We are a consumer brand that sells household appliances and has them made under contract. We want an entry-level robot vacuum cleaner for flats with hard floors and short rugs.

1. Volume is 100,000 a year. Cost ex works is at most 40 dollars with battery, without dock. Price comes before extras.
2. It must pass under furniture with 85 mm of free height. The body is at most 330 mm across; soft parts may reach further.
3. It weighs at most 2 kg, empty and ready to run.
4. Suction is 2,000 Pa with the inlet closed. It must also take up dirt lying along walls.
5. It holds 430 ml of dust, and is emptied from above without tools. Any lid, when open, takes a push of 20 N on its edge.
6. It uses our stocked lithium-ion pack: 7.4 V, 2.6 Ah, 68 x 37 x 19 mm, 100 g. It draws at most 20 W, and cleans for 75 minutes at its normal setting.
7. It charges at 12 V on our present dock, which touches two contacts underneath: 73.4 mm between centres, 38 mm behind the front edge, about 10 mm above the floor. It also takes our charger's 3.5 x 1.35 mm plug.
8. It drives at 0.25 m/s or more, and crosses rug edges and floor strips 4 mm high.
9. It covers a room unattended, and doesn't drive off stairs. It notices when it has been lifted by 10 mm. Driving forward, it turns away from anything that pushes back with 2.5 N.
10. It survives a hand pressing on its top with 100 N, at any place.
11. It works indoors among dust and hair, and meets IEC 60335-1 and 60335-2-2.

---

**What 20 W and 85 mm leave room for**

The power limit settles the cleaning principle. A 12 W fan, two 2 W wheel motors and two 0.7 W brush motors take 17.4 W, which leaves 2.6 W for electronics. A driven roller would need several watts more, a sixth motor and a wide tunnel. So the robot uses direct suction: two side brushes sweep dirt to a narrow inlet. The price is weaker cleaning on rugs.

A rotating range finder would find the way best, but about 18 mm of turret on a 76 mm body makes 94 mm. It would also take a large share of 40 dollars. The robot bounces, spirals and follows walls instead, guided by infrared sensors and a bumper.

**Placing the wheels, bin and brushes in a circle**

The body is 300 mm across. The bin stands in the middle between the wheels, with the fan behind it and battery and main board ahead. The pack lies flat under the board, and most wires run at about z 65, just below the deck.

Wheels on the centre line would let the robot turn within its own circle. But each brush turns in a dish of 33 mm radius, 61 mm ahead of the centre, and the wheel opening would cut into it. The axle therefore sits 28 mm behind the centre. In a turn the nose sweeps a radius of 178 mm, and the bumper has to catch what it meets.

The brushes stand 86 mm to each side and reach 75 mm, about 30 mm past the rim. They leave a strip 22 mm wide in the middle, which the 52 mm wide spout covers.

**Getting over a 4 mm edge**

At about 1.7 kg the robot weighs 16.7 N. I estimate 4 N on the caster and 6.3 N on each wheel. With friction of 0.6 the two tyres push with 7.6 N.

- Caster roller, 18 mm: 4 x √(9² − 5²) / 5 = 6.0 N. It climbs. At 5 mm it would need 8.1 N, and stall from standstill.
- Drive wheels, 64 mm: 6.3 x √(32² − 28²) = 98 N mm each, or 0.10 N m. From standstill they need a friction of 15.5 / 28 = 0.55, close to the 0.6 assumed.
- Short rug at 15 % of the 2 kg limit: 2.9 N, or 0.047 N m per wheel.

The drive is rated at 0.06 N m and 0.25 N m peak. Three spur stages give 4 x 4 x 3.17 = 50.7 to 1. At 80 % efficiency the rated torque asks 1.5 mN m of the motor; at 4,300 rpm that is 0.7 W, which leaves room for losses within its 2 W. At 85 rpm the robot runs at 0.28 m/s.

Wheels and roller aside, the lowest stiff points are the brush sleeves, 5.7 mm above the floor.

**One gear train, four times**

The cost aim decides this. Brushes need about 140 rpm, and a flat 7,500 rpm motor through the same 50.7 to 1 gives 148. So four gear shapes serve four drives, at 400,000 of each a year. The wheels have the train in a row, the brushes fold it into a kite. Acetal runs against PA6 in every mesh. The gears are moulded, and the two middle ones of each train turn on 2 mm steel pins.

**An arm that carries weight on a stop**

Each wheel module swings about its motor's axis, so its leads hardly move. A spring that carried the robot would let the inlet's height vary with the load. Here the arm rests on a hard upper stop, and a long, soft spring only pushes the wheel down when the floor falls away. It pulls 3.6 N on a 19 mm horn, which gives 1.4 N at the tyre.

The spring must stay weak. The floor holds the arm up with 6.3 x 49 = 309 N mm. Spring (68), full traction (3.8 x 42 = 160) and the module's own weight (about 30) work against that, and about 50 remain. The cost is little grip on a hanging wheel.

The wheel can drop by 16 mm. The horn releases a switch after 6 mm, which reports lifting.

With 100 N pressed down over one wheel, the stop takes about 106 x 49 / 33 = 157 N. It hangs from the hood's roof, which lies 0.1 mm under the housing's deck, so the deck backs it. The 3.96 mm steel axle overhangs its bush by 5.5 mm: 583 N mm over 6.1 mm³ is 96 MPa.

**2,000 Pa from a 62 mm impeller**

At 16,000 rpm the rim would run at 52 m/s. With a pressure coefficient of 0.6, 0.6 x 1.2 x 52² would be about 1,950 Pa, just short of the target on an assumed coefficient. The fan motor therefore reaches 18,000 rpm with the inlet closed: 0.6 x 1.2 x 58² is about 2,420 Pa, and a coefficient of 0.5 would still give 2,020. Its driver keeps it within 12 W when the inlet is open, and it may be louder. Leaks still matter. The shroud's neck runs in a groove with 0.4 mm of play, and foam seals the bin's cover, its outlet and the filter. The closed impeller is two acetal mouldings welded together, and is balanced on its own motor.

The bin's outlet leans 6 degrees, so it rubs on the fan's gasket only over its last 8 mm. A rubber flap on the spout keeps dust in when the fan stops. Inside, the bin measures about 521 ml; filter space (59), spout (22) and finger wells (10) leave 430.

**A bumper that needs no wires**

Two sprung paddles push the bumper out, and their inner ends are vanes in light barriers on the main board. Microswitches behind the bumper would need their own leads. Each spring pulls 2.8 N at 8.5 mm against a 28 mm arm: 0.85 N, 1.7 N for both, and 1.8 N at the trip point after 1.5 mm. Full travel is 3.5 mm.

Three sensors look down, at the nose and ahead of each wheel. The nose sensor sees a stair 36 mm before the trailing caster roller gets there, or 0.13 s. Just after reversing the roller still points forward, and only 19 mm or 0.07 s remain. None looks down at the back, so the software may reverse only over ground just crossed.

**Mouldings that open straight**

At 100,000 a year nearly everything is injection moulded, mostly in ABS with 2.2 mm shells and 1.5 mm inner parts. Slides cost money, so most parts pull straight. The lid's hinge in the housing is built of saddles open upward and bridges open downward. The swing bearings are split between chassis and hood. Slides remain at the bumper's back and where openings face sideways: exhaust, bumper windows, the lid's hinge eyes, fan duct, bin outlet and drop switches. The board carrier over the battery is flame-retardant ABS V0. Axles, brush shafts and caster stem are cold headed, dock contacts stamped, seals die cut.

Motors, battery, filter, bushes, switches and screws are bought.

**Leads, assembly and what is hard to reach**

All harnesses lie in the open chassis; those to the rear rest in a fork on each side. Only the keys' lead goes to the upper housing. Caster, wheel modules, brush drives and fan are built aside; the caster goes in from below, the others from above. Then come battery, carrier with board, upper housing and bumper.

The user reaches bin, filter, brushes and caster. The battery is the weak spot in service: six screws free the bumper, six the housing and four the carrier.

**Check against the brief**

1. Cost: not costed; quotes have to confirm the 40 dollars before moulds are ordered. The shared gears, brushed drive motors, missing turret and straight-pull moulds serve it.
2. Size: met, 76 mm high (limit 85) and 300.4 mm across (limit 330).
3. Mass: about 1.7 kg estimated; to be weighed.
4. Suction: about 2,420 Pa calculated, and 2,020 with the lower coefficient; to be tested. Dirt along walls: the bristles reach 11 mm past the robot's side, and 30 mm past the rim diagonally ahead; to be tested.
5. Dust: about 430 ml gross by calculation, with no margin. Flap and filter need free room, so the usable fill is less and is to be tested; the bin has to grow, unless the buyer says that gross volume counts. Emptying: met, the bin lifts out from above without tools. Open lid: 20 N on 209 mm puts about 300 N on its heel; to be tested.
6. Pack: fits. Power: met in running, by budget. Stalled wheels and brushes would bring it to 4.4 A x 7.4 V = 33 W, so the controller holds the total to 20 W, or 2.4 A at the full pack's 8.4 V, by slowing the fan and cutting stalled motors, which costs suction for that moment. With fan and brushes off, even two stalled wheels at 8.4 V take 2 x 1.02 x 8.4 = 17.1 W, and 19.7 W with the electronics; the limit is to be tested. Run time: 19.2 Wh at an estimated 13 W gives 89 minutes; to be tested. At full suction it is 58.
7. Dock and plug: met by position and size, with contacts 73.4 mm apart, 38 mm behind the front edge and 9.6 mm above the floor, and a jack for 3.5 x 1.35 mm.
8. Speed: met at 7.4 V, 0.28 m/s. At rated torque it drops under 0.25 m/s below about 6.6 V, so the wheel motors need a faster winding, with its higher stall current limited to keep within 20 W, or the pack an earlier cut-off at the cost of run time; to be worked out. Edges of 4 mm: enough torque by calculation, but hardly any grip to spare; to be tested, and the tyre made grippier if it slips.
9. Lifting: met at 6 mm when the body rises above a wheel; missed when it is tilted up at the nose alone, as the wheels stay down. For that the caster needs a drop and a switch of its own, which lets go within the 10 x 127 / 178 = 7 mm that the body then rises above the roller. It has to be worked out how the stem can slide as well as turn, what pushes it down, and where the switch goes, as the stem ends only 4 mm under the main board; then it is to be tested, also for false alarms on 4 mm edges. Missed too when the tail alone is lifted by 10 mm, as the body then rises only 10 x 127 / 248 = 5 mm above the wheels: their switches have to let go within that, which is to be tested for false alarms as well. Touch: 1.8 N without friction; to be tested at the bumper's ends. Stairs: to be tested, and unguarded in reverse; the software's limit on reversing has to be proved, or a sensor added at the back. Room coverage: to be tested.
10. 100 N on top: to be tested, also at mid-lid.
11. Standards, dust and hair: to be tested.

The model still lacks the caster's own drop and switch, wheel switches that let go within 5 mm, a larger bin unless gross volume counts, and faster wheel motors unless the pack cuts off earlier.

design.py (build123d, millimetres) builds the pieces and their assembly, and ends with product, the parts list, where each made piece names the folder of its shop programs. Its other words: bodies: what moves as one, the first standing still; joins: how the copies of a body hold; joints: a tree, each at 0 in the pose drawn; after: joints that move first; holds_by: the pair that keeps a setting, or hand, or load; flexible: thin and springy; stops: copies that meet at the end of a range; couples: gears, screws, belts and cables; followers: pushed along until they touch; rolls: how it runs on the floor; springs: their two ends; cables: drawn only; order: each copy with the way it comes from, and how far; show: about six seconds of the product at work; comes_out: pulls right out; along: threaded on before the wire is fixed; bends: pressed aside as the other moves; limbs: a latch, tab or flap that bends as part of its piece; yearly: how many are made in a year; spec: the ratings, loads, sizes and flows of such a product; drives: what moves each axis; tools: tool points with their payload. Part 1 of 4:

FILE: design.py
"""Robot vacuum cleaner, 20 W, with direct suction. Its nose points to -y and its left side to +x; bearings count from the nose toward the left."""

import math

from build123d import *


SIDES = (1, -1)  # left, right
WALL, THIN = 2.2, 1.5  # shells, small mouldings
DRAFT, SHUT_OFF = 0.6, 3.5  # of walls; of the edges along which the halves of a mould close on each other
COVE, THIN_COVE, RIB_COVE = WALL / 2, THIN / 2, 0.5  # inside corners: of shells, of small mouldings, at ribs and lips
BIG, SMALL = 2.9, 2.2  # tapping screws
PILOT = {BIG: 2.3, SMALL: 1.75}
CLEAR = {BIG: 3.4, SMALL: 2.7}
BOSS = {BIG: 6, SMALL: 4.8}
WASHER = (2.7, 6, 0.5)  # ISO 7089 M2.5
PIN, PIN_SEAT = 2, 1.97  # dowel pins ISO 2338, and the holes that they are pressed into

# Body
BUMPER_R, BODY_R, NOSE_R = 150, 149.5, 139  # NOSE_R: the wall behind the bumper
BELLY, STEP, FLANGE, SEAM, DECK, TOP = 10, 14, 18, 27, 69, 76  # heights
FLOOR, CEILING, LEDGE = BELLY + WALL, DECK - WALL, FLANGE + WALL
BELLY_R, SLOPE_R, KEEL_R, LEDGE_R = 126.5, 139.5, 129, 142.5
STEPS_Y = (82, 90, 124.5, 131)  # where the belly rises behind the wheels
REAR_TOP = 75  # the rim of the rear shell
GAP = 2.5  # the bumper ends so far ahead of the middle, and the rear shell begins so far behind it
SHOULDER = (124, -13)  # the rear shell runs forward to here
SHELL_SCREWS = [(s * x, y, d) for x, y, d in ((66.5, -107.5, 8.5), (133, 6.5, 8.5), (60, 101, 11)) for s in SIDES]  # x, y, the well's mouth
SHELL_SEAT = 50  # where the housing's bosses stand on the wells
PAD_SEATS, PAD_SEAT_D, PAD_SEAT_DEEP = [(s * 38, 66.5) for s in SIDES], 18.5, 3
LABEL, LABEL_Y = (80, 26), -67
RECESSES, RECESS_R, RECESS_DEEP = ((9, 14), (39, 46), (77, 82.5)), 134.5, 0.8  # in the flange under the bumper, between these bearings
GRILLE_Z, GRILLE_PITCH, GRILLE_SLOT = 31, 3.8, 2.3
GRILLE_ROWS = (39, 42, 45, 49, 49, 45, 42, 39)  # half the angle of each slot
EYE, EYE_Z, EYE_R = (13.6, 9), 54.5, BODY_R - WALL - 0.55  # rear window

# Top
LID_R, LID_T, LID_SEAM, LID_GAP = 140.3, 3, -87.5, 0.8
LID_UNDER, LID_RIB_R = TOP - LID_T, 127
HINGE_Y, HINGE_Z, KNUCKLE_R, LUG_R, LID_OPEN = 122, 71.7, 2.5, 2.4, 102  # the open lid leans on its stop, 13 degrees past centre
KNUCKLES = ((18.5, 22.5, 26.5), (32.5, 36.5, 40.5), (54.5, 50.5, 46.5))  # along x; each is a saddle and a bridge, and all bear 20 N on the open lid's edge
LID_LUGS, HINGE_PIN = ((26.8, 32.2), (40.8, 46.2)), (18.5, 36)  # along x
HEEL = (13, 15)  # the lid's heel bears on its stop so far from the pins
MAGNETS, MAGNET, MAGNET_GAP = [(s * 60, -76) for s in SIDES], (6, 2), 1.4  # the lid lifts with 4 N
SCOOP, NAIL_GAP = 5.5, 2.5  # the dish behind the keys; at its foot a nail gets under the lid
PANEL_SCREWS, PANEL_SEAT = [(76, -97), (-76, -97), (0, -113)], CEILING + 0.4
KEY, BEZEL, KEY_PIVOT, KEY_ROCK = (17, 37.6), (20.4, 41), 71, 1.6
KEY_BOARD, KEY_BOARD_Z, KEY_SWITCH_Y, KEY_SCREWS = (40, 34, 1.6), 63, 10, [(15, -10), (-15, 10)]  # about the key's middle
TACT_H, TACT_TRAVEL = 5, 0.25

# Bumper
BAND, GROOVE, GUTTER, TRAVEL = 15, 28.5, 71, 3.5
FLOAT = 0.33  # over the deck and again under the ledge: more than the four mouldings can stray
RETAINER_R, BAND_SCREW_R = 139, 146.2
BAND_SCREWS = [33 * (k - 2.5) for k in range(6)]  # bearings
BAND_TOP, BAND_SEAT, BUMPER_BOSS = SEAM - 0.3, GROOVE - 2, 34.3  # BAND_TOP: the retainer's widest edge
PEGS, PEG_D = [(s * 27, -132.4) for s in SIDES], 3.6
WINDOW_H, WINDOW_Z, FRONT_WINDOW, SIDE_WINDOW = 23, 47.5, 15, (62.5, 85.5)
PADDLE_AT, PADDLE_ARM, PADDLE_Z, PADDLE_H, PADDLE_W, PADDLE_POST = (58, -117), 28, 52.5, 4.6, 2.6, 4.8
PADDLE_EYE, PADDLE_HOOK_Y, BARRIER_X, BARRIER_Y = (-8.5, 3.6), -90, PADDLE_AT[0] - PADDLE_ARM, -109.5
VANE_LAP = 0.7  # past the middle of the beam, which is free after 1.5 mm of the bumper's travel
REST_ARM, REST_D, REST_H, REST_GAP = 10.5, 2, 1.2, 0.2  # each paddle's rest: so far from the pivot, so thick, so far up its arm and so far behind it

# Sensors
STATIONS, CLIFF_R, CLIFF_Z = (0, 69, -69), 135.3, 24.2
LENS = (6.2, 6.4)
IR_BOARD, IR_PAIR, IR_SCREW, IR_SCREW_D = (25, 8, 1.2), 3.8, 10.2, 2.4
OBSTACLE_R, OBSTACLE_Z, RECEIVER_RISE = 134.6, 42, 9  # back and middle of the boards that look out; the front receiver sits so much higher
HOLDER_X, HOLDER_TOP, TUNNEL, GUIDE_TOP = (12.9, 16), 62.8, (4.3, 8.2), 44  # the holder's uprights; its tunnels' bore and end; the guides on the chassis

# Wheels
WHEEL_D, TYRE_X, TYRE_W, RIM_R, LUGS, TREAD = 64, 96.5, 16, 28, 28, 1.8
AXLE_Y, AXLE_Z, ARM, PIVOT_Z, SWING = 28, WHEEL_D / 2, 50, 42, 20
TILT = math.degrees(math.asin((PIVOT_Z - AXLE_Z) / ARM))
PIVOT_Y = AXLE_Y - ARM * math.cos(math.radians(TILT))
CASE_X, CASE_R, CASE_RIM, CASE_SNAP = 106, (14.5, 19), 10, 7
CASE_SCREWS = [(30, 19), (30, -19), (71, 0)]
SLEEVE_L, SLEEVE_D, TRUNNION_D, SADDLE = 24.5, 27.9, 8, 2.8  # the arm swings in greased saddles of that width
WELL_X, WELL_Y = (84.5, 122.8), (-37, 60.5, 69)
OPENING = [(85, -12.5, 1.5), (122.2, -12.5, 1.5), (122.2, 27), (119.5, 55, 2), (105.2, 55, 3), (105.2, 68.3, 2), (85, 68.3, 2)]
HOOD_TOP, HOOD_SCREWS = 66.7, [(76.6, 8), (76.6, 56), (130.7, 30)]
HORN, HORN_R, SPRING_X, ANCHOR_Y, ANCHOR_D = 19, 2.4, 114.5, 57.8, (4.2, 3.4)  # the anchor's shoulder and tip
HORN_Z, DROP_SWITCH, DROP_TRAVEL = PIVOT_Z + HORN, (6, 6, 11.5), 3  # the horn holds the switch in, and lets it go when the wheel has dropped by 6

# Gear train, the same for wheels and brushes; z counts from the motor's face
STAGES = ((0.5, 12, 48), (0.5, 12, 48), (0.8, 12, 38))  # module, pinion, wheel: 50.7 to 1 in all
SHIFT, BACKLASH = 0.3, 0.22  # in modules
PINION_Z, FIRST_Z, SECOND_Z, OUTPUT_Z = (1.8, 5.8), (2.2, 5.2, 9.2), (5.8, 8.8, 13), (5.2, 9.3, 12.8)
BOX_H, END_PLAY, WEB_DEEP = 14.8, 0.2, 0.7
GEAR_PIN_L, GEAR_PIN_Z = 12, (-1, 2.6)
WHEEL_TRAIN = ((0, 0), (15, 0), (30, 0), (ARM, 0))  # motor, first gear, second gear, output
BRUSH_TRAIN = ((16, 12), (25, 0), (16, -12), (0, 0))
SHAFT_D, SHAFT_END, BUSH_D, BUSH_BOSS = 3.96, 3.5, 8, 11.5
MOTOR_D, MOTOR_SHAFT, MOTOR_BOSS, MOTOR_SCREWS, TERMINALS, TERMINAL_D = 24.4, 2, 6, 8.5, 9, 2.2
WHEEL_MOTOR_L, BRUSH_MOTOR_L, WHEEL_MOTOR_SEAT = 30.8, 12.3, 2  # the 370 can has two M3 threads, the 300 can two M2
ENCODER_T, ENCODER_TAB, ENCODER_DISC, ENCODER_GAP = 1.2, (21, 16), (12, 2.5), 2.2  # the disc runs 1 clear of the Hall switch

# Side brushes
BRUSH_AT, DISH_R, DISH_Z, HUB_D, HUB_Z = (86, -61), 33, 16, 24.5, (6.5, 17.3)
BRUSH_R, TUFT_Z, TUFT_DIP, TUFT_ROOT, TUFT_D, SLEEVE_R = 75, 13, 12, 8, 4.3, 20
BRUSH_POSE = {1: 3, -1: -125}  # where the first tuft points
BRUSH_BOX_Z, BRUSH_BOX_WAY, BRUSH_RIM = 21, (-0.6, -0.8), 4.8
BRUSH_SCREWS = [(-21.5, 0), (34.7, 16.6), (34.7, -16.6)]
SQUARE, SQUARE_L = 4.2, 5

# Caster
CASTER_Y, CUP_R, CUP_Z, TRAIL, ROLLER_D, ROLLER_W = -107.5, 20.7, 29, 8.5, 18, 18
STEM_Z = (20.8, 27, 28, 40, 42.8)  # foot, collar, socket's mouth, socket's top, tip; stem and collar run in silicone grease
ROLLER_PIN = (3, 24)  # the pin snaps into the fork through two slots
ROLLER_THROAT, ROLLER_NIB = 2.8, 1.4  # between the nibs in each slot, which end so far from the roller

# Dock contacts
CONTACTS, CONTACT, CONTACT_T, CONTACT_Z = [(s * 36.7, -112.2) for s in SIDES], (28.6, 9.7), 0.4, BELLY - 0.4
CONTACT_SEAT, CONTACT_TOE, CONTACT_FLANGE, CONTACT_HOLE = 19, 3.4, 7, 3.8

# Air path
INLET, INLET_Y, SPOUT = (60.8, 17.2), -37.4, (54, 12.4)
SPOUT_Y = INLET_Y - 0.6
BIN_X, BIN_Y, BIN_Z, BIN_WALL, BIN_LIP, BIN_DRAFT = 58, (-45, 48.5), (13.4, 65), 2, 1.6, 1
FLAP, FLAP_T, FLAP_Y, FLAP_Z, FLAP_SLOPE = (3.2, 12.8), 0.5, -41.1, 50.4, 45  # its glued and its free length, and where it bends
BIN_COVER_Z, BIN_SNAP, BIN_BEAD, FUNNEL_Z, FUNNEL = 66.6, 12, (0.8, 0.55), 54, 15  # above FUNNEL_Z the well's guides slope by that angle
MOUTH, MOUTH_Y, MOUTH_Z, MOUTH_RIM, MOUTH_LEAN, GASKET_T, GASKET_SQUEEZED = (40, 13), 53.8, 51.7, 4.5, 6, 3, 2.2
FILTER, FILTER_KEY, FOAM_T, FOAM_SQUEEZED = (88, 48, 13), (1.6, 36), 1.5, 1
FAN_Y, IMPELLER_D, FAN_EYE, BLADES, BLADE_H, BLADE_ANGLE = 98, 62, 24, 6, 6, 22
FAN_MOTOR, FAN_Z, SCROLL_Z, IMPELLER_Z = (28, 12), 30, (32, 44), 34.3
FAN_VENTS, FAN_VENT_D = [(s * 4.5, t * 8) for s in SIDES for t in SIDES], 3.4  # the impeller draws cooling air through its motor
SCROLL_R, SCROLL_GROWTH, EXHAUST = 33.3, 2.6, (27, 34)
GUARD_BARS, GUARD_PITCH, NECK_GAP = 4, 4.6, 0.4  # bars across the fan's eye; the shroud's neck runs in a groove round it
FAN_FEET, FAN_SCREWS = [(-43, 0), (47.5, -8), (-10, 40)], [(-30.6, 25.7), (-29.7, -29.7), (31.4, -31.4)]  # about the fan's axis

# Electrics
BATTERY, BATTERY_Y, BATTERY_PAD = (68, 37, 19), -66.2, (56, 12)  # two 18650 cells, lying side by side in their sleeve
CARRIER_Z, LEG_Z, LEGS = 43.2, 22, [(s * x, y) for x, y in ((49.5, -54), (55.5, -98)) for s in SIDES]  # the legs stand beside the board, so carrier and board lift off the battery as one
MAIN_BOARD, MAIN_Y, MAIN_Z = (91, 70, 1.6), -88, 46.8
MAIN_SCREWS = [(s * 41, MAIN_Y + t * 30.5) for s in SIDES for t in SIDES]
PLUGS = {"VH side": (3.96, 4.7), "XH": (2.5, 9.8), "PH": (2, 8), "ZH": (1.5, 5.6)}  # JST series: pitch, and the height at which the wires leave the mated plug
SOCKETS = {  # on the main board, about its middle: series, x, y, and how the socket is turned
    "battery": ("VH side", -35, 19, -90), "switch": ("VH side", -35, 7, -90), "jack": ("XH", -8.2, 30.5, 0), "dock": ("XH", 19.5, -29.5, 0),
    "left wheel": ("PH", 28.5, 30.5, 0), "right wheel": ("PH", -28.5, 30.5, 0), "left brush": ("PH", 41, 20, 90), "right brush": ("PH", -16.2, 30.5, 0), "fan": ("XH", 12, 30.5, 0),
    "keys": ("PH", 30, 4, 90), "rear receiver": ("ZH", 0.65, 30.5, 0), "front receiver": ("ZH", 0.75, -30.5, 0),
    "front cliff": ("ZH", 10, -30.5, 0), "left cliff": ("ZH", 41, -8, 90), "right cliff": ("ZH", -41, -8, 90),
    "front obstacle": ("ZH", -10, -30.5, 0), "left obstacle": ("ZH", 41, -16.5, 90), "right obstacle": ("ZH", -41, -16.5, 90)}
FORK_X, FORK_Y, FORK_Z = (66, 77), -2, 60.5  # the harnesses to the rear lie in a fork on each side
KEY_SOCKET, ENCODER_SOCKET, IR_SOCKET = (16.5, 6), (-16.5, 0), (-8.3, 0)
PANEL_AT, PANEL_R, PANEL, SWITCH_Z, SOCKET_Z = -124, BODY_R - WALL - 0.9, (21, 30, 1.8), 49, 35.5
PANEL_WING = (13.5, 1.6)  # the panel's wings reach so far, and lie so far behind its face
REAR_RECEIVER = (EYE_R - 1.6, EYE_Z - 1)  # its lens' tip, and its middle
RECEIVER_LEGS = 2  # their pitch; facing the lens, legs down: signal, ground, supply


def sin(angle):
    return math.sin(math.radians(angle))


def cos(angle):
    return math.cos(math.radians(angle))


def lean(height, draft=DRAFT):
    return abs(height) * math.tan(math.radians(draft))


def bearing(r, angle):
    return r * sin(angle), -r * cos(angle)


def outline(*corners):
    """A face through corners (x, y), or (x, y, r) where the corner is rounded."""
    if sum(a[0] * b[1] - a[1] * b[0] for a, b in zip(corners, corners[1:] + corners[:1])) < 0:
        corners = corners[::-1]
    points, bends, edges = [Vector(c[0], c[1]) for c in corners], [], []
    for k, (corner, point) in enumerate(zip(corners, points)):
        back, on = (points[k - 1] - point).normalized(), (points[(k + 1) % len(points)] - point).normalized()
        r, half = corner[2] if len(corner) > 2 else 0, math.acos(back.dot(on)) / 2
        bends.append((point + back * r / math.tan(half), point + (back + on).normalized() * (r / math.sin(half) - r), point + on * r / math.tan(half)) if r else (point,))
    for bend, following in zip(bends, bends[1:] + bends[:1]):
        if len(bend) == 3:
            edges.append(Edge.make_three_point_arc(*bend))
        if (following[0] - bend[-1]).length > 1e-6:
            edges.append(Edge.make_line(bend[-1], following[0]))
    return Face(Wire(edges))


def span(x0, x1, y0, y1, r=0):
    return outline((x0, y0, r), (x1, y0, r), (x1, y1, r), (x0, y1, r))


def pad(size, r=0, at=(0, 0), grow=0):
    """A rectangle with round corners, grown all round."""
    return span(at[0] - size[0] / 2 - grow, at[0] + size[0] / 2 + grow, at[1] - size[1] / 2 - grow, at[1] + size[1] / 2 + grow, r and r + grow)


def pill(size, at=(0, 0), grow=0):
    return pad(size, min(size[:2]) / 2, at, grow)


def belt(*circles):
    """The face inside a belt round circles (x, y, r), given anticlockwise."""
    ways, edges = [], []
    for a, b in zip(circles, circles[1:] + circles[:1]):
        ways.append(math.degrees(math.atan2(b[1] - a[1], b[0] - a[0]) - math.acos((a[2] - b[2]) / math.dist(a[:2], b[:2]))))
    for k, circle in enumerate(circles):
        sweep = (ways[k] - ways[k - 1]) % 360
        arc = [(circle[0] + circle[2] * cos(way), circle[1] + circle[2] * sin(way)) for way in (ways[k - 1], ways[k - 1] + sweep / 2, ways[k])]
        x, y, r = circles[(k + 1) % len(circles)]
        edges += [Edge.make_three_point_arc(*arc), Edge.make_line(arc[2], (x + r * cos(ways[k]), y + r * sin(ways[k])))]
    return Face(Wire(edges))


def slab(face, z0, z1):
    return Solid.extrude(face.moved(Pos(0, 0, z0)), (0, 0, z1 - z0))


def tower(face, root, tip, draft=DRAFT):
    """A drafted extrusion: the face lies at the height root, and narrows toward tip."""
    body = Solid.extrude_taper(face, (0, 0, abs(tip - root)), draft)
    return (body if tip > root else body.mirror(Plane.XY)).moved(Pos(0, 0, root))


def rod(at, d, z0, z1):
    return Solid.make_cylinder(d / 2, abs(z1 - z0), Plane((at[0], at[1], min(z0, z1))))


def cone(at, d0, d1, z0, z1):
    return Solid.make_cone(d0 / 2, d1 / 2, abs(z1 - z0), Plane((at[0], at[1], z0), z_dir=(0, 0, z1 - z0)))


def post(at, d, root, tip, draft=DRAFT):
    """A drafted boss, d across at its tip."""
    return cone(at, d + 2 * lean(tip - root, draft), d, root, tip)


def core_pin(at, d, mouth, floor, draft=DRAFT):
    """A drafted hole, d across at its mouth."""
    return cone(at, d, d - 2 * lean(floor - mouth, draft), mouth, floor)


def pilot(at, screw, mouth, floor):
    return core_pin(at, PILOT[screw], mouth, floor)


def lead_in(at, d, mouth, way, size=0.3):
    """The chamfer at the mouth of a hole that goes up (way 1) or down (way -1)."""
    return cone(at, d + 2 * size, d - 0.2, mouth, mouth + way * (size + 0.1))


def rib(a, b, thick, root, tip):
    """A drafted rib from a to b, so thick at its tip."""
    place = Location(((a[0] + b[0]) / 2, (a[1] + b[1]) / 2, 0), math.degrees(math.atan2(b[1] - a[1], b[0] - a[0])))
    return tower(pad((math.dist(a[:2], b[:2]), thick), grow=lean(tip - root)), root, tip).moved(place)


def turned(*profile, bearings=None):
    """A profile of (r, z) corners revolved about z: all round, or between two bearings."""
    start, end = bearings or (180, 540)
    return Solid.revolve(outline(*profile).moved(Rot(90, 0, 0)), end - start, Axis.Z).moved(Rot(0, 0, start - 90))


def along_x(face, x0, x1):
    """A face of (y, z) extruded along x."""
    return Solid.extrude(face.moved(Plane.YZ.offset(x0).location), (x1 - x0, 0, 0))


def along_y(face, y0, y1):
    """A face of (x, z) extruded along y."""
    return Solid.extrude(face.moved(Plane.XZ.offset(-y0).location), (0, y1 - y0, 0))


def disc(at, d):
    return Face(Wire.make_circle(d / 2, Plane((at[0], at[1], 0))))


def both_sides(*shapes):
    return [*shapes, *(shape.mirror(Plane.YZ) for shape in shapes)]


def at_bearings(angles, *shapes):
    """Copies of features that are drawn at the nose."""
    return [shape.moved(Rot(0, 0, angle)) for angle in angles for shape in shapes]


def less(shape, *tools):
    return Compound([solid for part in [shape.cut(*tools)] for solid in part.solids()])


def within(shape, bound):
    return Compound(shape.intersect(bound).solids())


def cut(*shapes):
    add(list(shapes), mode=Mode.SUBTRACT)


def level_faces(body, z):
    return body.faces().filter_by(Plane.XY).filter_by_position(Axis.Z, z - 0.01, z + 0.01)


def uprights(edges, high=20):
    return [edge for edge in edges if edge.bounding_box().size.Z > high]


def coved(body, z, r):
    """A body or a room, with the edges round its face at the height z rounded."""
    return body.fillet(r, level_faces(body, z).edges())


def roots(body, z):
    """The edges in which walls, ribs and bosses stand on a plate's face at the height z."""
    faces = level_faces(body, z)
    rim = max(faces, key=lambda face: face.bounding_box().diagonal).outer_wire().edges()
    return [edge for edge in faces.edges() if edge not in rim]


def rooted(body, z, r, way=1):
    """A wall, rib or boss with a fillet round its root, and a sole that lies in the plate that it stands on (way 1) or hangs from (way -1) at the height z."""
    box = body.bounding_box()
    whole = body.fuse(slab(pad(tuple(box.size), 0, tuple(box.center()), r + 0.2), z, z - way * 0.3))
    return whole.fillet(r, roots(whole, z))


def blended(wall, ribs, r):
    """A wall and its ribs, with fillets where they meet."""
    whole = wall.fuse(*ribs)
    return whole.fillet(r, new_edges(wall, *ribs, combined=whole))


def snap_blade(half, back, top, tip):
    """A wedge along the pull: at its tip it begins at x = back, and is twice half wide."""
    grow = lean(top - tip, SHUT_OFF)
    return tower(span(back - grow, 2 + grow, -half - grow, half + grow), top, tip, SHUT_OFF)


def barb_blade(reach, back=-0.3):
    return snap_blade(2, back, 1, -reach)


def snap_barb(reach, rim=0, back=-1.2):
    """The ramp that a snap loop rides over: on a wall that faces +x, reach under the joint at z = 0."""
    return within(along_y(outline((back, rim), (0.05, rim), (0.95, 0.6 - reach), (0.95, -reach), (back, -reach)), -4, 4), barb_blade(reach, back - 1))


def snap_window(reach, high):
    return snap_blade(2.4, 0.3, high + 1.2, -reach - 0.1)


def snap_loop(reach, high):
    """The tongue that hangs from a cover's edge; snap_window opens it to a loop."""
    return tower(span(0.3, 1.5, -4.5, 4.5), 0, -reach - 2.2).fuse(tower(span(-1.2, 1.5, -4.5, 4.5), 0, high))


# ---------------------------------------------------------------- chassis

PAN_PARTING = FLANGE + 1.5


def rear_sector(inset=0, draft=DRAFT):
    """All that lies behind the slanted ends of the rear shell. Whatever their draft, they meet at the seam."""
    slope = (GAP - SHOULDER[1]) / (BODY_R - SHOULDER[0])
    y = SHOULDER[1] + (inset + lean(SEAM - PAN_PARTING) - lean(SEAM - PAN_PARTING, draft)) * math.hypot(1, slope)
    far = y + slope * (180 - SHOULDER[0])
    plan = outline((-SHOULDER[0], y), (SHOULDER[0], y), (180, far), (180, 180), (-180, 180), (-180, far))
    if inset:
        return tower(plan, 0, 100) if inset == WALL else slab(plan, 0, 100)
    return tower(plan, PAN_PARTING, 100, draft).fuse(tower(plan, PAN_PARTING, -10))


def dish(inset):
    """The hollow round a brush hub."""
    r = HUB_D / 2 + 1.3 + inset * 0.8
    roof = BRUSH_BOX_Z - WALL + inset
    return turned((0, 5), (DISH_R + 8 + inset * 0.5, 5 + inset - 0.6), (DISH_R - 9 + inset * 0.3, DISH_Z - 0.7 + inset, 16), (r, DISH_Z + inset), (r - 0.1, roof), (0, roof)).moved(Pos(*BRUSH_AT))


def pan(inset, top):
    """The chassis as one solid (inset 0), or the room in it."""
    belly, flange, shift = BELLY + inset, FLANGE + inset, inset * 0.3
    rear = turned((0, belly), (BELLY_R - shift, belly, 8), (SLOPE_R - shift, flange, 5), (BODY_R - inset - lean(SEAM - FLANGE, 1), flange, 4 - inset), (BODY_R - inset + lean(top - SEAM, 1), top), (0, top))
    upstand = [(NOSE_R - inset, flange, inset / 2), (NOSE_R - inset + lean(top - flange, 1), top)] if inset else [(NOSE_R, flange), (NOSE_R, LEDGE), (NOSE_R - lean(top - LEDGE, 1), top)]
    nose = turned((0, belly), (KEEL_R - inset, belly, 3 - inset), (KEEL_R - inset + 0.6, flange, COVE + inset), *upstand, (0, top))
    y0, y1, y2, y3 = (y - shift for y in STEPS_Y)
    steps = along_x(outline((y0 - 8, belly - 4), (y1, STEP + inset, 6), (y2, STEP + inset, 6), (y3, flange, 6), (170, flange), (170, belly - 4)), -170, 170)
    sector = rear_sector(inset, DRAFT if inset else SHUT_OFF)  # the parting climbs the shell's ends, which lean 0.4 for it
    with BuildPart() as body:
        add(within(rear, sector))
        add(less(nose, sector.moved(Pos(0, 0.5, 0))))
        cut(steps, *both_sides(dish(inset)))
    return body.part


def well_plan(grow):
    """The left wheel well, at the height of the swing axis."""
    (x0, x1), (y0, y1, y2), step = WELL_X, WELL_Y, CASE_X + 0.5
    r = 2 + grow
    return outline((x0 - grow, y0 - grow, r), (x1 + grow, y0 - grow, r), (x1 + grow, y1 + grow, r + 3), (step + grow, y1 + grow, 4 - grow), (step + grow, y2 + grow, r), (x0 - grow, y2 + grow, r))


def swing_seats():
    """The saddles of the left wheel module, half in the chassis and half in the hood."""
    seats = along_x(disc((PIVOT_Y, PIVOT_Z), SLEEVE_D + 0.35), WELL_X[0] - 7, WELL_X[0] + 3), along_x(disc((PIVOT_Y, PIVOT_Z), TRUNNION_D + 0.3), WELL_X[1] - 2, WELL_X[1] + 7)
    return [within(seat, tower(span(WELL_X[0] - 5.2, WELL_X[1] + 5.2, 2 * PIVOT_Y, 0), PIVOT_Z - 15, PIVOT_Z + 15, SHUT_OFF)) for seat in seats]


def saddle_pads(root, tip):
    """They widen the well's walls round both saddles."""
    wide = SADDLE + lean(root - PIVOT_Z)
    return [tower(span(WELL_X[0] - wide, WELL_X[0] - 0.7, PIVOT_Y - 15.5, PIVOT_Y + 16.5), root, tip), tower(span(WELL_X[1] + 0.7, WELL_X[1] + wide, PIVOT_Y - 7, PIVOT_Y + 7), root, tip)]


def slot_guides(inner, edge, r):
    """Two channels at the nose, open from x = inner to edge, for a plate of THIN whose outer face lies at r: the posts, and their slots."""
    return (both_sides(rooted(tower(span(inner, edge + 1.7, -r - 1.5, THIN + 1.5 - r), LEDGE - 1, GUIDE_TOP), LEDGE, RIB_COVE)),
            both_sides(tower(span(inner - 1.5, edge + 0.35, -r - 0.3, THIN + 0.3 - r), GUIDE_TOP + 1, LEDGE, 0.5)))


def wheel_openings():
    return both_sides(slab(outline(*OPENING), BELLY - 1, FLANGE + 1))


def brush_box(side):
    """The frame of a brush drive: on the output's axis in the motor's face, z down."""
    return Plane((side * BRUSH_AT[0], BRUSH_AT[1], BRUSH_BOX_Z + BOX_H), x_dir=(side * BRUSH_BOX_WAY[0], BRUSH_BOX_WAY[1], 0), z_dir=(0, 0, -1)).location


def on_floor(place, spot):
    return tuple((place * Pos(*spot)).position)[:2]


BRUSH_EAR_Z = BRUSH_BOX_Z + BOX_H - BRUSH_RIM - WALL
CONTACT_SCREWS = [(x, y + CONTACT[1] / 2 + CONTACT_HOLE) for x, y in CONTACTS]


def make_chassis():
    caster, root, anchor, hook = (0, CASTER_Y), BELLY + 0.5, (SPRING_X, ANCHOR_Y), PIVOT_Z + HORN - 0.4
    fork = outline((FORK_X[0] + THIN, FORK_Z, 2), (FORK_X[1] - THIN, FORK_Z, 2), (FORK_X[1] - THIN + 0.15, DECK), (FORK_X[0] + THIN - 0.15, DECK))
    flank = TILT + SWING + math.degrees(math.asin((CASE_R[1] - CASE_R[0]) / ARM))
    stop_y = OPENING[0][1] - 2.7
    stop_z = PIVOT_Z - (CASE_R[0] + (stop_y - PIVOT_Y) * sin(flank)) / cos(flank) - 0.03
    big = [(at, LEG_Z) for at in LEGS] + [((x, FAN_Y + y), SCROLL_Z[0]) for x, y in FAN_FEET] + [((s * x, y), PIVOT_Z) for x, y in HOOD_SCREWS for s in SIDES]
    *inner_webs, outer_web = (rib((x, y), (WELL_X[x > CASE_X] + math.copysign(1, x - CASE_X), y), 1.1, root, PIVOT_Z - 2) for x, y in HOOD_SCREWS)
    well = blended(tower(well_plan(THIN + lean(PIVOT_Z - root)), root, PIVOT_Z), [*inner_webs, rib((WELL_X[0] - 1, 32), (BIN_X + 9, 32), 1.2, root, FLANGE + 4)], THIN_COVE)
    floor_ribs = [rib((CASE_X + 2, stop_y - 0.8), (WELL_X[1] + 0.5, stop_y - 0.8), 1.6, root, stop_z),  # the suspension's lower stop
                  less(rib((FORK_X[0], FORK_Y), (FORK_X[1], FORK_Y), 1.4, root, CEILING - 0.4), along_y(fork, FORK_Y - 3, FORK_Y + 3)),
                  rib((BATTERY[0] / 2 + 1.25, BATTERY_Y - 14), (BATTERY[0] / 2 + 1.25, BATTERY_Y + 14), 1.3, root, FLOOR + 7), rib((CASE_X - 18, 77), (36, 77), 1.2, root, FLANGE)]
    stem_ribs = [rib(on_floor(Location((*caster, 0), a), (3, 0)), on_floor(Location((*caster, 0), a), (11, 0)), 1.2, CUP_Z + 1, STEM_Z[3] - 3) for a in range(45, 360, 90)]
    small = [(at, CONTACT_SEAT) for at in CONTACT_SCREWS] + [(on_floor(brush_box(s), spot), BRUSH_EAR_Z) for s in SIDES for spot in BRUSH_SCREWS]
    over_floor = pan(WALL / 2, TOP)
    with BuildPart() as fittings:
        add(both_sides(outer_web, *(rooted(body, FLOOR, RIB_COVE) for body in floor_ribs + saddle_pads(root, PIVOT_Z))))
        add(both_sides(post(anchor, ANCHOR_D[0], root, hook), post(anchor, ANCHOR_D[1], hook, HOOD_TOP - 0.8), cone(anchor, ANCHOR_D[1], ANCHOR_D[1] - 1.2, HOOD_TOP - 0.8, HOOD_TOP - 0.1)))  # spring anchors; the hoods hold their tips
        add(both_sides(rib(anchor, (SPRING_X, WELL_Y[1] + 0.5), 3.8, root, PIVOT_Z)))
        add([rooted(post(at, BOSS[screw], root, top), FLOOR, RIB_COVE) for screw, posts in ((BIG, big), (SMALL, small)) for at, top in posts])
        add([rooted(core_pin(at, d + 2 * WALL, root, SHELL_SEAT + 1.5, 1), FLOOR if at[1] < STEPS_Y[0] else STEP + WALL, COVE) for *at, d in SHELL_SCREWS])
        add(blended(rooted(core_pin(caster, 2 * (CUP_R + 1.8), root, CUP_Z + WALL, 1.5), FLOOR, COVE), [post(caster, 8, CUP_Z, STEM_Z[3]).fuse(*stem_ribs)], RIB_COVE))
        add([core_pin(at, PAD_SEAT_D + 2 * WALL, root, FLOOR + PAD_SEAT_DEEP, 5) for at in PAD_SEATS])
        add(both_sides(less(rib((24, BATTERY_Y - 18), (24, BATTERY_Y + 18), 1.3, root, FLOOR + 3.8), along_x(pill(BATTERY[1:], (BATTERY_Y, FLOOR + BATTERY[2] / 2), 0.2), 0, 40))))  # battery cradle
        add(at_bearings((PANEL_AT, 104, -104, 145, -145, 168, -168), rib((0, -BODY_R + 1.2), (0, -BODY_R + 6), 1.2, FLANGE, SEAM)))
        back, middle = REAR_RECEIVER[0] - 4.25, REAR_RECEIVER[1]  # the rear receiver stands on the step of this post
        add(rooted(rib((-3.5, back - 0.7), (3.5, back - 0.7), 1.3, FLANGE, middle + 3.5).fuse(rib((0, back - 4), (0, back + 0.8), 1.2, FLANGE, middle - 3.5)), LEDGE, RIB_COVE))
        add(over_floor, mode=Mode.INTERSECT)
    with BuildPart() as chassis:
        add(pan(0, SEAM))
        cut(pan(WALL, SEAM + 1))
        # Wheel wells
        add(both_sides(within(less(well, tower(well_plan(0), PIVOT_Z, BELLY)), over_floor)))
        fillet([edge for edge in chassis.edges(Select.NEW) if edge.center().Y > 0 or abs(edge.center().X) < CASE_X + 4], RIB_COVE + 0.1)
        add(fittings.part)
        cut(*both_sides(*swing_seats()))
        add([tower(pill((PEG_D + 4.4, PEG_D + TRAVEL + 3), (x, y + TRAVEL / 2)), LEDGE - 1.2, LEDGE + RECESS_DEEP) for x, y in PEGS])  # rims of the pegs' slots
        for bearings in ((-13, 13), (20, 45), (53, 78), (-45, -20), (-78, -53)):  # the ledge over the retainer
            add(turned((NOSE_R - 1, FLANGE), (LEDGE_R, FLANGE), (LEDGE_R, LEDGE), (NOSE_R - 1, LEDGE), bearings=bearings))
        # Cliff sensor bays
        cut(*at_bearings(STATIONS, tower(span(-14, 14, -LEDGE_R - 1, -NOSE_R + 5), SEAM + 1, LEDGE, 1)))
        add(at_bearings(STATIONS, post((-IR_SCREW, -CLIFF_R), 4.4, LEDGE - 1, CLIFF_Z)))
        add(at_bearings(STATIONS, *(rib((0, -CLIFF_R - 3.4), (0, -CLIFF_R + 3.4), 1.1, LEDGE - 1, tip) for tip in (CLIFF_Z - 0.1, FLANGE - 1.5))))
        cut(*at_bearings(STATIONS, *both_sides(slab(pad(LENS, 1, (IR_PAIR, -CLIFF_R), 0.1), FLANGE - 1, LEDGE + 1)), rod((-IR_SCREW, -CLIFF_R), PILOT[SMALL], FLANGE - 1, SEAM)))
        # Guides for the sensor holders and the switch panel
        for angles, (posts, slots) in ((STATIONS, slot_guides(HOLDER_X[0] + 1.3, HOLDER_X[1], OBSTACLE_R + IR_BOARD[2] + THIN)), ([PANEL_AT], slot_guides(PANEL[0] / 2 + 0.8, PANEL_WING[0], PANEL_R - PANEL_WING[1]))):
            add(at_bearings(angles, *posts))
            cut(*at_bearings(angles, *slots))
        cut(*(slab(pill((PEG_D + 0.45, PEG_D + TRAVEL + 0.1), (x, y + TRAVEL / 2)), FLANGE - COVE - 0.2, LEDGE + 1.5) for x, y in PEGS))
        # Underside
        cut(*wheel_openings(), slab(pad(INLET, 6, (0, INLET_Y)), BELLY - 1, FLOOR + 0.5), slab(pad(LABEL, 3, (0, LABEL_Y)), BELLY - 1, BELLY + 0.3))
        cut(*both_sides(*(turned((RECESS_R, FLANGE - 1), (LEDGE_R + 1, FLANGE - 1), (LEDGE_R + 1, FLANGE + RECESS_DEEP), (RECESS_R, FLANGE + RECESS_DEEP), bearings=ends) for ends in RECESSES)))
        cut(*(core_pin(at, PAD_SEAT_D, BELLY, BELLY + PAD_SEAT_DEEP, 10) for at in PAD_SEATS))
        cut(*(slab(pad((CONTACT[0] + 0.4, 12), 3, (x, y + 5)), BELLY - 1, BELLY + 0.5) for x, y in CONTACTS))
        cut(*(tower(pad(CONTACT, 0, at, 0.4), LEDGE + 1, BELLY - 1) for at in CONTACTS))
        cut(less(coved(core_pin(caster, 2 * CUP_R + 0.05, BELLY - 1, CUP_Z, 1.5), CUP_Z, COVE), post(caster, 8, CUP_Z + 1, STEM_Z[2])), rod(caster, SHAFT_D + 0.24, STEM_Z[2] - 1, STEM_Z[3] + 1), lead_in(caster, SHAFT_D + 0.24, STEM_Z[2], 1, 0.5), lead_in(caster, SHAFT_D + 0.24, STEM_Z[3], -1))
        cut(*both_sides(rod(BRUSH_AT, BUSH_BOSS + 0.5, DISH_Z, BRUSH_BOX_Z + 1)))
        # Screw wells and pilots
        cut(*(coved(core_pin(at, d + 0.03, BELLY - 1, SHELL_SEAT - WALL, 1), SHELL_SEAT - WALL, RIB_COVE) for *at, d in SHELL_SCREWS))
        cut(*(rod(at, CLEAR[BIG], SHELL_SEAT - 3, SHELL_SEAT + 1) for *at, _ in SHELL_SCREWS))
        cut(*(core_pin(at, BOSS[BIG] + 1.1, SHELL_SEAT + 1.6, SHELL_SEAT, 10) for *at, _ in SHELL_SCREWS))
        cut(*(pilot(at, BIG, top, max(top - 14, FLOOR) if at[1] < STEPS_Y[2] else LEDGE) for at, top in big), *(pilot(at, SMALL, top, top - 7.2) for at, top in small))
    return chassis.part


def make_inlet_lip():
    """Soft collar, buttoned into the floor: it takes the bin's spout and drags its skirt behind the inlet."""
    at = (0, INLET_Y)
    with BuildPart() as lip:
        add([slab(pad(INLET, 6, at, 1.6), FLOOR, BIN_Z[0]), slab(pad(INLET, 6, at, 0.04), BELLY, FLOOR), tower(pad(INLET, 6, at, 0.5), BELLY, BELLY - 1, 35)])
        add(less(tower(pad(INLET, 6, at), BELLY, 0.8, 6), along_x(outline((INLET_Y - 2, BELLY), (INLET_Y - 0.5, 0), (INLET_Y - 20, 0), (INLET_Y - 20, BELLY)), -40, 40)))
        cut(tower(pad(INLET, 6, at, -1.9), 0, BELLY, 3), slab(pad(SPOUT, 4, (0, SPOUT_Y), 0.1), BELLY - 1, BIN_Z[0] + 1))
    return lip.part


def make_contact():
    """Stamped dock contact; the origin is the middle of its face."""
    half, t, seat = CONTACT[1] / 2, CONTACT_T, CONTACT_SEAT - CONTACT_Z
    with BuildPart() as contact:
        with BuildSketch(Plane.YZ):
            add(outline((-half, CONTACT_TOE), (-half, 0, 2 * t), (half, 0, 2 * t), (half, seat, t), (half + CONTACT_FLANGE, seat), (half + CONTACT_FLANGE, seat + t),
                        (half - t, seat + t, 2 * t), (half - t, t, t), (t - half, t, t), (t - half, CONTACT_TOE)))
        extrude(amount=CONTACT[0] / 2, both=True)
        cut(rod((0, half + CONTACT_HOLE), CLEAR[SMALL], 0, 20))
    return contact.part


# ---------------------------------------------------------------- upper housing, lid and keys

WELL_Z = BIN_Z[0] + 1.2
MAGNET_Z = (DECK + 0.2 - MAGNET_GAP - MAGNET[1], DECK + 0.2)  # in the deck, in the lid


def wall_r(r, z, base=SEAM):
    return r - lean(z - base)


def rim_profile(r, base, top, gutter):
    """The outside of the side wall, from its foot over the raised rim down to the gutter."""
    edge = wall_r(r, top, base)
    return [(r, base), (edge, top, 0.8), (edge - 1.6, top, 0.6), (edge - 4.9, gutter, 5.5)]


def bin_plan(grow, z):
    """The outside of the bin at the height z."""
    grow += lean(z - BIN_Z[0], BIN_DRAFT)
    return span(-BIN_X - grow, BIN_X + grow, BIN_Y[0] - grow, BIN_Y[1] + grow, 8 + grow)


def bin_well(grow):
    """The room in the well (grow 0), or its outside. Its front wall slopes in, and the fan's gasket pushes the bin against it."""
    play, foot = grow + lean(DECK - BIN_Z[0], BIN_DRAFT) + BIN_LIP + 0.6, BIN_Y[0] - 0.1 - grow
    knee, top = foot - lean(FUNNEL_Z - BIN_Z[0], BIN_DRAFT), DECK + 1
    plan = span(-BIN_X - play - 2, BIN_X + play + 2, BIN_Y[0] - play, BIN_Y[1] + play + 1.5, 8 + play)
    side = outline((foot, BIN_Z[0]), (knee, FUNNEL_Z), (knee - lean(top - FUNNEL_Z, FUNNEL), top), (FAN_Y, top), (FAN_Y, BIN_Z[0]))
    return within(tower(plan, DECK, WELL_Z - (not grow), BIN_DRAFT), along_x(side, -BODY_R, BODY_R))


def bin_guides():
    """Ribs at the sides and the back of the well. Their sloping tops lead the spout into the inlet, and keep the bin off the fan's gasket."""
    side, back = BIN_X + 0.35, BIN_Y[1] + 0.35

    def slope(face, depth):
        knee = face + lean(FUNNEL_Z - BIN_Z[0], BIN_DRAFT)
        return outline((face, BIN_Z[0]), (knee, FUNNEL_Z), (knee + lean(DECK - FUNNEL_Z, FUNNEL), DECK), (face + depth, DECK), (face + depth, BIN_Z[0]))

    return both_sides(within(rib((41, back), (41, back + 4.4), 1.1, WELL_Z, DECK - 1), along_x(slope(back, 8), 0, BIN_X)),
                      *(within(rib((side, y), (side + 5, y), 1.1, WELL_Z, DECK - 2), along_y(slope(side, 8), *BIN_Y)) for y in (BIN_Y[0] + 18, BIN_Y[1] - 18)))


def housing_notches():
    """Openings from the lower edge of the housing's walls, for sensors, paddles, switch panel and fan duct."""
    def notch(half, top, y0=-NOSE_R - 5, y1=-NOSE_R + 6, foot=SEAM - 1):
        return tower(span(-half, half, y0, y1), foot, top, 3)

    return [*at_bearings(STATIONS, notch(20, HOLDER_TOP + 0.2)), *at_bearings((32, -32), notch(14.6, PADDLE_Z + PADDLE_H + 0.9, y1=-NOSE_R + 7)),
            *at_bearings([PANEL_AT], notch(10, SEAM + PANEL[1] - 1.5, -BODY_R - 4, -PANEL_R + 1.7)), notch(29, MOUTH_Z + MOUTH[1] / 2 + MOUTH_RIM + 1, BIN_Y[1] - 1, MOUTH_Y + 6.5, WELL_Z - 1)]


def heel(reach):
    """Where a point of the lid's underside, so far behind the pins, lies when the lid is open: (y, z)."""
    rise = LID_UNDER - HINGE_Z - 0.02
    return HINGE_Y + reach * cos(LID_OPEN) + rise * sin(LID_OPEN), HINGE_Z - reach * sin(LID_OPEN) + rise * cos(LID_OPEN)


STOP_Y, PIN_ROOM = heel(HEEL[0])[0] + 0.11, PIN / 2 + 0.1


def pin_rooms(way):
    """The room for the hinge pins: in the saddles, open upward (way 1), or under the bridges, open downward (way -1). Saddle and bridge meet on a slant."""
    end, far, grow = HINGE_Z - way * PIN_ROOM, HINGE_Z + way * 8, lean(8, SHUT_OFF)
    room = outline((HINGE_Y - PIN_ROOM - 0.1, far), (HINGE_Y + PIN_ROOM + 0.1, far), (HINGE_Y + PIN_ROOM, end, PIN_ROOM - 0.02), (HINGE_Y - PIN_ROOM, end, PIN_ROOM - 0.02))
    ends = [sorted((xs[1], xs[1 - way] + math.copysign(0.8, xs[1 - way] - xs[1]))) for xs in KNUCKLES]
    return both_sides(*(within(along_x(room, 0, LID_R), tower(span(x0 - grow, x1 + grow, FAN_Y, LID_R), far, end - way, SHUT_OFF)) for x0, x1 in ends))


def lid_stop():
    """The wall under the deck that the lid's heel leans on, with the knuckles, its gussets, and two ribs that run to the bin's well."""
    (tip_y, tip_z), wide = heel(HEEL[1]), KNUCKLES[2][0] + 0.6
    wall = outline((STOP_Y, DECK - 0.5), heel(HEEL[0]), (tip_y, tip_z), (tip_y - 1.4, tip_z), (tip_y - 1.55, DECK - 0.5))
    slope = along_x(outline((tip_y - 1, tip_z + 0.3), (tip_y - 1, DECK), (tip_y - 20, DECK), (tip_y - 20, CEILING - 1.2)), -wide, wide)
    knuckle = belt((HINGE_Y, HINGE_Z, KNUCKLE_R), (STOP_Y - 1, CEILING - 3.3, 0.7))
    with BuildPart() as stop:
        add(within(along_x(wall, -wide - 1, wide + 1), tower(span(-wide, wide, FAN_Y, LID_R), DECK, tip_z - 1)))
        add([within(rib((x, tip_y - 19), (x, tip_y), 1.3, CEILING + 1, tip_z), slope) for x in (0, *(s * KNUCKLES[k][1] for k in (0, 2) for s in SIDES))]
            + both_sides(rib((KNUCKLES[1][1], BIN_Y[1] + 5.8), (KNUCKLES[1][1], tip_y - 0.7), 1.4, CEILING + 1, tip_z + 0.3)))
        fillet(uprights(stop.edges(Select.NEW), 5), THIN_COVE)
        add(slab(span(-wide - 1, wide + 1, BIN_Y[1] + 5, STOP_Y - 0.5), CEILING, DECK - 0.3))
        fillet(stop.edges(Select.NEW).filter_by_position(Axis.Z, CEILING - 0.01, CEILING + 0.01), RIB_COVE)
        add(both_sides(*(along_x(knuckle, min(xs), max(xs)) for xs in KNUCKLES)))
        cut(*pin_rooms(1), *pin_rooms(-1))
    return stop.part

def grille():
    """Exhaust slots and the rear window's opening."""
    slots = [along_y(pad(EYE, 1.5, (0, EYE_Z)), 90, 160)]
    for row, angle in enumerate(GRILLE_ROWS):
        z, end = GRILLE_Z + row * GRILLE_PITCH, BODY_R * sin(angle)
        for x0, x1 in ((-end, -EYE[0] / 2 - 2), (EYE[0] / 2 + 2, end)) if z > EYE_Z - EYE[1] / 2 - 2 else ((-end, end),):
            slots.append(along_y(span(x0, x1, z - GRILLE_SLOT / 2, z + GRILLE_SLOT / 2), 90, 160))
    return less(Compound(slots), core_pin((0, 0), 2 * (BODY_R - WALL - 0.3), SEAM, DECK))


def make_housing():
    inner, key = BODY_R - WALL, (0, LID_SEAM)
    rear = turned((0, SEAM), *rim_profile(BODY_R, SEAM, REAR_TOP, DECK), (0, DECK))
    rear_room = turned((0, SEAM - 1), (inner + lean(1), SEAM - 1), (wall_r(inner, DECK + 1.6), DECK + 1.6, RIB_COVE), (inner - 1.3, DECK + 1.6, RIB_COVE), (inner - 3.8, CEILING), (0, CEILING))
    mid_wall = turned((0, SEAM), (inner + 0.8, SEAM), (inner + 0.3, DECK + 2), (inner - 1.7, DECK + 2), (inner - 4.2, CEILING + 0.6), (0, CEILING + 0.6))
    key_screws = [(x, LID_SEAM + y) for x, y in KEY_SCREWS]
    with BuildPart() as housing:
        add(less(within(rear, rear_sector()), slab(span(-170, 170, -170, GAP), DECK, 90)))
        add(core_pin((0, 0), 2 * (NOSE_R - 0.1), SEAM, DECK))
        fillet(uprights(housing.edges(Select.NEW)), COVE)
        cut(less(within(rear_room, rear_sector(WALL)), slab(span(-170, 170, -170, GAP + WALL), CEILING, 90)), coved(core_pin((0, 0), 2 * (NOSE_R - WALL + 0.1), SEAM - 1, CEILING), CEILING, COVE))
        fillet(uprights(housing.edges().filter_by_position(Axis.Y, GAP + 1, GAP + WALL)), RIB_COVE)
        # Well for the bin
        add(rooted(bin_well(1.7), CEILING, COVE, -1))
        cut(bin_well(0))
        add(bin_guides())
        fillet(uprights(housing.edges(Select.NEW)), RIB_COVE)
        # Slot for the lid's heel
        cut(within(slab(span(-67, 67, STOP_Y, BODY_R), CEILING - 0.5, DECK + 1), rod((0, 0), 2 * (LID_R + 1.2), SEAM, TOP)))
        add(lid_stop())
        # Bosses and ribs
        add([rooted(post(at, BOSS[BIG] + 0.3, CEILING + 1, SHELL_SEAT), CEILING, RIB_COVE, -1) for *at, _ in SHELL_SCREWS])
        add([post(at, BOSS[SMALL], CEILING + 1, KEY_BOARD_Z + THIN) for at in key_screws] + [post(at, BOSS[SMALL], DECK - 1, LID_UNDER - 0.3) for at in key_screws])
        add([post(at, MAGNET[0] + 3, CEILING + 1, MAGNET_Z[0] - 1.6) for at in MAGNETS])
        add(at_bearings([180 + s * a for a in range(6, 50, 10) for s in SIDES], within(tower(span(-1, 1, -inner - 0.6, -inner + 2.8), DECK + 3, SEAM + 1.5), mid_wall)))
        add(at_bearings([PANEL_AT], *both_sides(within(tower(span(8.8, 10.4, -PANEL_R - 2, 3.5 - PANEL_R), DECK + 3, SEAM + PANEL[1] + 0.2), mid_wall))))  # they keep the switch panel down
        for a, b, reach in (((62, 101), (104.8, 101), inner - 5), ((84, -50), (112.5, -78.5), NOSE_R - 5)):  # the fillets of the deck's ribs end short of the wall
            body = rib(a, b, 1.1, DECK - 0.3, CEILING - 5)
            add(both_sides(body, within(rooted(body, CEILING, RIB_COVE, -1), rod((0, 0), 2 * reach, SEAM, DECK))))
        cut(*housing_notches())
        cut(grille())
        cut(slab(pill(BEZEL, key, 0.2), CEILING - 1, DECK + 1), *(rod(at, d, CEILING - 1, top) for at in PANEL_SCREWS for d, top in ((CLEAR[SMALL], DECK + 1), (BOSS[SMALL], PANEL_SEAT))))
        cut(*(core_pin(at, MAGNET[0] + 0.2, DECK, MAGNET_Z[0]) for at in MAGNETS))
        cut(*(pilot(at, BIG, SHELL_SEAT, CEILING) for *at, _ in SHELL_SCREWS), *(pilot(at, SMALL, KEY_BOARD_Z + THIN, LID_UNDER - 1.5) for at in key_screws))
    return housing.part


def top_plate(y0, y1, *ribs):
    """The part of the round top between y0 and y1, with ribs between bearings and the dished edge round the keys."""
    foot = LID_UNDER + 0.9
    with BuildPart() as plate:
        with BuildSketch(Plane.XZ):
            add(outline((0, LID_UNDER), (LID_R, LID_UNDER), (LID_R - 0.1, TOP, 2.2), (0, TOP)))
        revolve()
        add(slab(span(-170, 170, y0, y1), 0, 100), mode=Mode.INTERSECT)
        add([turned((LID_RIB_R - 0.8, LID_UNDER + 1), (LID_RIB_R - 0.65, DECK), (LID_RIB_R + 0.65, DECK), (LID_RIB_R + 0.8, LID_UNDER + 1), bearings=ends) for ends in ribs])
        low, high = ((BEZEL[0], BEZEL[1] + reach * (y1 > 0)) for reach in (NAIL_GAP, SCOOP))
        low_at, high_at = ((0, LID_SEAM + (size[1] - BEZEL[1]) / 2) for size in (low, high))
        cut(slab(pill(low, low_at, 0.3), DECK, TOP + 1))
        cut(Solid.make_loft([pill(low, low_at, 0.2).outer_wire().moved(Pos(0, 0, foot)), pill(high, high_at, 1).outer_wire().moved(Pos(0, 0, TOP + 0.05))], ruled=True))
    return plate.part


def make_lid():
    lug = outline((HINGE_Y - LUG_R - 0.1, LID_UNDER), (HINGE_Y - LUG_R, HINGE_Z - LUG_R, LUG_R - 0.05), (HINGE_Y + LUG_R, HINGE_Z - LUG_R, LUG_R - 0.05), (HINGE_Y + LUG_R + 0.1, LID_UNDER))
    stays = [((sum(xs) / 2, 62), (sum(xs) / 2, HINGE_Y - 2)) for xs in LID_LUGS]
    with BuildPart() as lid:
        add(top_plate(LID_SEAM + LID_GAP / 2, 170, (48, 155), (-155, -48)))
        cut(*both_sides(*(slab(span(min(xs) - 0.3, max(xs) + 0.3, HINGE_Y - KNUCKLE_R - 0.3, HINGE_Y + 5.6), DECK, HINGE_Z + KNUCKLE_R + 0.3) for xs in KNUCKLES)))  # room for the knuckles
        add(both_sides(*(within(along_x(lug, *xs), tower(span(*xs, HINGE_Y - 5, HINGE_Y + 5), LID_UNDER, DECK - 2)) for xs in LID_LUGS)))
        add([post(at, MAGNET[0] + 2.6, LID_UNDER + 1, DECK + 0.2) for at in MAGNETS])
        add(both_sides(*(rib(a, b, 1.4, LID_UNDER + 1, DECK + 1.5) for a, b in (((72, -84), (72, 100)), ((0, 62), (106, 62)), *stays))))
        cut(*both_sides(along_x(disc((HINGE_Y, HINGE_Z), PIN_SEAT), LID_LUGS[0][0] - 1, LID_LUGS[1][1] + 1)))
        cut(*(rod(at, MAGNET[0] + 0.1, DECK, DECK + 0.2 + MAGNET[1]) for at in MAGNETS), *(core_pin(at, MAGNET[0] - 1.5, DECK, LID_UNDER) for at in MAGNETS))
    return lid.part


def make_front_panel():
    with BuildPart() as panel:
        add(top_plate(-170, LID_SEAM - LID_GAP / 2, (-45, 45)))
        add([post(at, BOSS[SMALL], LID_UNDER + 1, DECK) for at in PANEL_SCREWS])
        cut(*(pilot(at, SMALL, DECK, TOP - 1.6) for at in PANEL_SCREWS))
    return panel.part


def bezel_slots():
    """The key's trunnions can rise 0.2 in them, so that switches at the top of their tolerance are not pressed."""
    foot, top, r = KEY_BOARD_Z - 1, KEY_PIVOT + 1.45, 1.25
    half = r + lean(top - foot, SHUT_OFF)
    return within(along_x(outline((-half, foot), (half, foot), (r, top, r), (-r, top, r)), -BEZEL[0], BEZEL[0]), tower(pad(BEZEL, grow=1), foot, TOP, SHUT_OFF))


def make_bezel():
    with BuildPart() as bezel:
        add(tower(pill(BEZEL), KEY_BOARD_Z, TOP))
        fillet(bezel.edges().group_by(Axis.Z)[-1], 0.5)
        add([slab(belt((x, y, 3), (x * 0.55, y * 0.8, 3)), KEY_BOARD_Z, KEY_BOARD_Z + THIN) for x, y in KEY_SCREWS])
        cut(tower(pill(KEY, grow=0.45), KEY_BOARD_Z - 1, TOP + 1), bezel_slots(), *(rod(at, CLEAR[SMALL], 0, TOP) for at in KEY_SCREWS))
    return bezel.part


def make_key():
    """One rocker for both keys: power in front, home behind. It is smoked like the windows, and the lamp shines through it."""
    top, foot = TOP - 0.2, KEY_PIVOT - KEY_BOARD_Z - 0.05
    with BuildPart() as key:
        add(tower(pill(KEY), KEY_PIVOT, top, 2))
        fillet(key.edges().group_by(Axis.Z)[-1], 0.8)
        add(along_x(disc((0, KEY_PIVOT), 2.45), -BEZEL[0] / 2, BEZEL[0] / 2))  # trunnions
        cut(tower(pill(KEY, grow=-1.3), KEY_PIVOT - 2, top - THIN, 2))
        add([post((0, s * KEY_SWITCH_Y), 2.4, top - 1, KEY_BOARD_Z + TACT_H + 0.02) for s in SIDES])
        add(rib((-2, 0), (2, 0), 1.1, top - 1, KEY_PIVOT - foot))  # stands on the board
    return key.part


def make_rear_window():
    """Origin: the inside of the rear wall; z points outward."""
    with BuildPart() as window:
        add([slab(pad(EYE, 1.5, grow=-0.15), 0, WALL), slab(pad(EYE, 1.5, (0, -1.2), 1.2), -1.2, 0)])
    return window.part


def make_switch_panel():
    """Origin: the middle of its face; z points outward."""
    middle = SEAM + PANEL[1] / 2
    with BuildPart() as panel:
        with BuildSketch():
            Rectangle(PANEL[0], PANEL[1])
            with Locations((0, SWITCH_Z - middle)):
                Rectangle(13.7, 8.5, mode=Mode.SUBTRACT)  # cut-out of the 15 x 10.5 rocker switch
            with Locations((0, SOCKET_Z - middle)):
                add(disc((0, 0), 8.2) & pad((9, 7.5)), mode=Mode.SUBTRACT)  # M8 neck of the barrel socket, with its flats
        extrude(amount=-PANEL[2])
        edge, (reach, back) = PANEL[0] / 2, PANEL_WING
        add(both_sides(along_y(outline((edge - THIN, -1), (edge, -1), (edge, -back), (reach, -back), (reach, -back - THIN), (edge - THIN, -back - THIN)), -PANEL[1] / 2, PANEL[1] / 2)))
    return panel.part


# ---------------------------------------------------------------- bumper


def bumper_drum(inset):
    return core_pin((0, 0), 2 * (BUMPER_R - inset) + 2 * lean(10), GROOVE - 10, TOP + 5)


def bumper_sector():
    return tower(span(-170, 170, -170, -GAP), GROOVE, TOP + 1)


def window_prism(front, grow=0):
    """The outline of the front window, drawn along y, or of the left one, drawn along x."""
    if front:
        return along_y(pill((2 * BUMPER_R * sin(FRONT_WINDOW), WINDOW_H), (0, WINDOW_Z), grow), -190, -120)
    y0, y1 = (-BUMPER_R * cos(a) for a in SIDE_WINDOW)
    return along_x(pill((y1 - y0, WINDOW_H), ((y0 + y1) / 2, WINDOW_Z), grow), 110, 190)


def make_bumper():
    inner, under, bosses = BUMPER_R - WALL, DECK + FLOAT, [bearing(BAND_SCREW_R, a) for a in BAND_SCREWS]
    with BuildPart() as bumper:
        with BuildSketch(Plane.YZ):
            add(outline(*rim_profile(BUMPER_R, GROOVE, TOP, GUTTER), (NOSE_R - 4.5, GUTTER), (NOSE_R - 4.5, under), (inner - 3, under),
                        (inner - 1.4, GUTTER + 1), (wall_r(inner, GUTTER + 1, GROOVE), GUTTER + 1), (inner, GROOVE)))
        revolve()
        add(bumper_sector(), mode=Mode.INTERSECT)
        cut(window_prism(True), *both_sides(window_prism(False)))
        add([post(at, BOSS[SMALL], BUMPER_BOSS, GROOVE) for at in bosses])
        add([post(at, BOSS[SMALL] + 0.3, under + 1.2, under - 0.4).fuse(within(rod(at, BOSS[SMALL] + 0.3, under + 1, GUTTER + 1.2), turned((inner - 3.1, under), (BUMPER_R, under), (BUMPER_R, TOP), (inner - 0.1, TOP)))) for at in bosses])  # pads that the mould's rear slide closes on
        cut(*(pilot(at, SMALL, GROOVE, BUMPER_BOSS + 1) for at in bosses))
    return bumper.part


def window_place(front):
    """A window's frame: z points outward."""
    return Plane((0, -BUMPER_R, WINDOW_Z), x_dir=(1, 0, 0), z_dir=(0, -1, 0)).location if front else Plane((BUMPER_R, 0, WINDOW_Z), x_dir=(0, 1, 0), z_dir=(1, 0, 0)).location
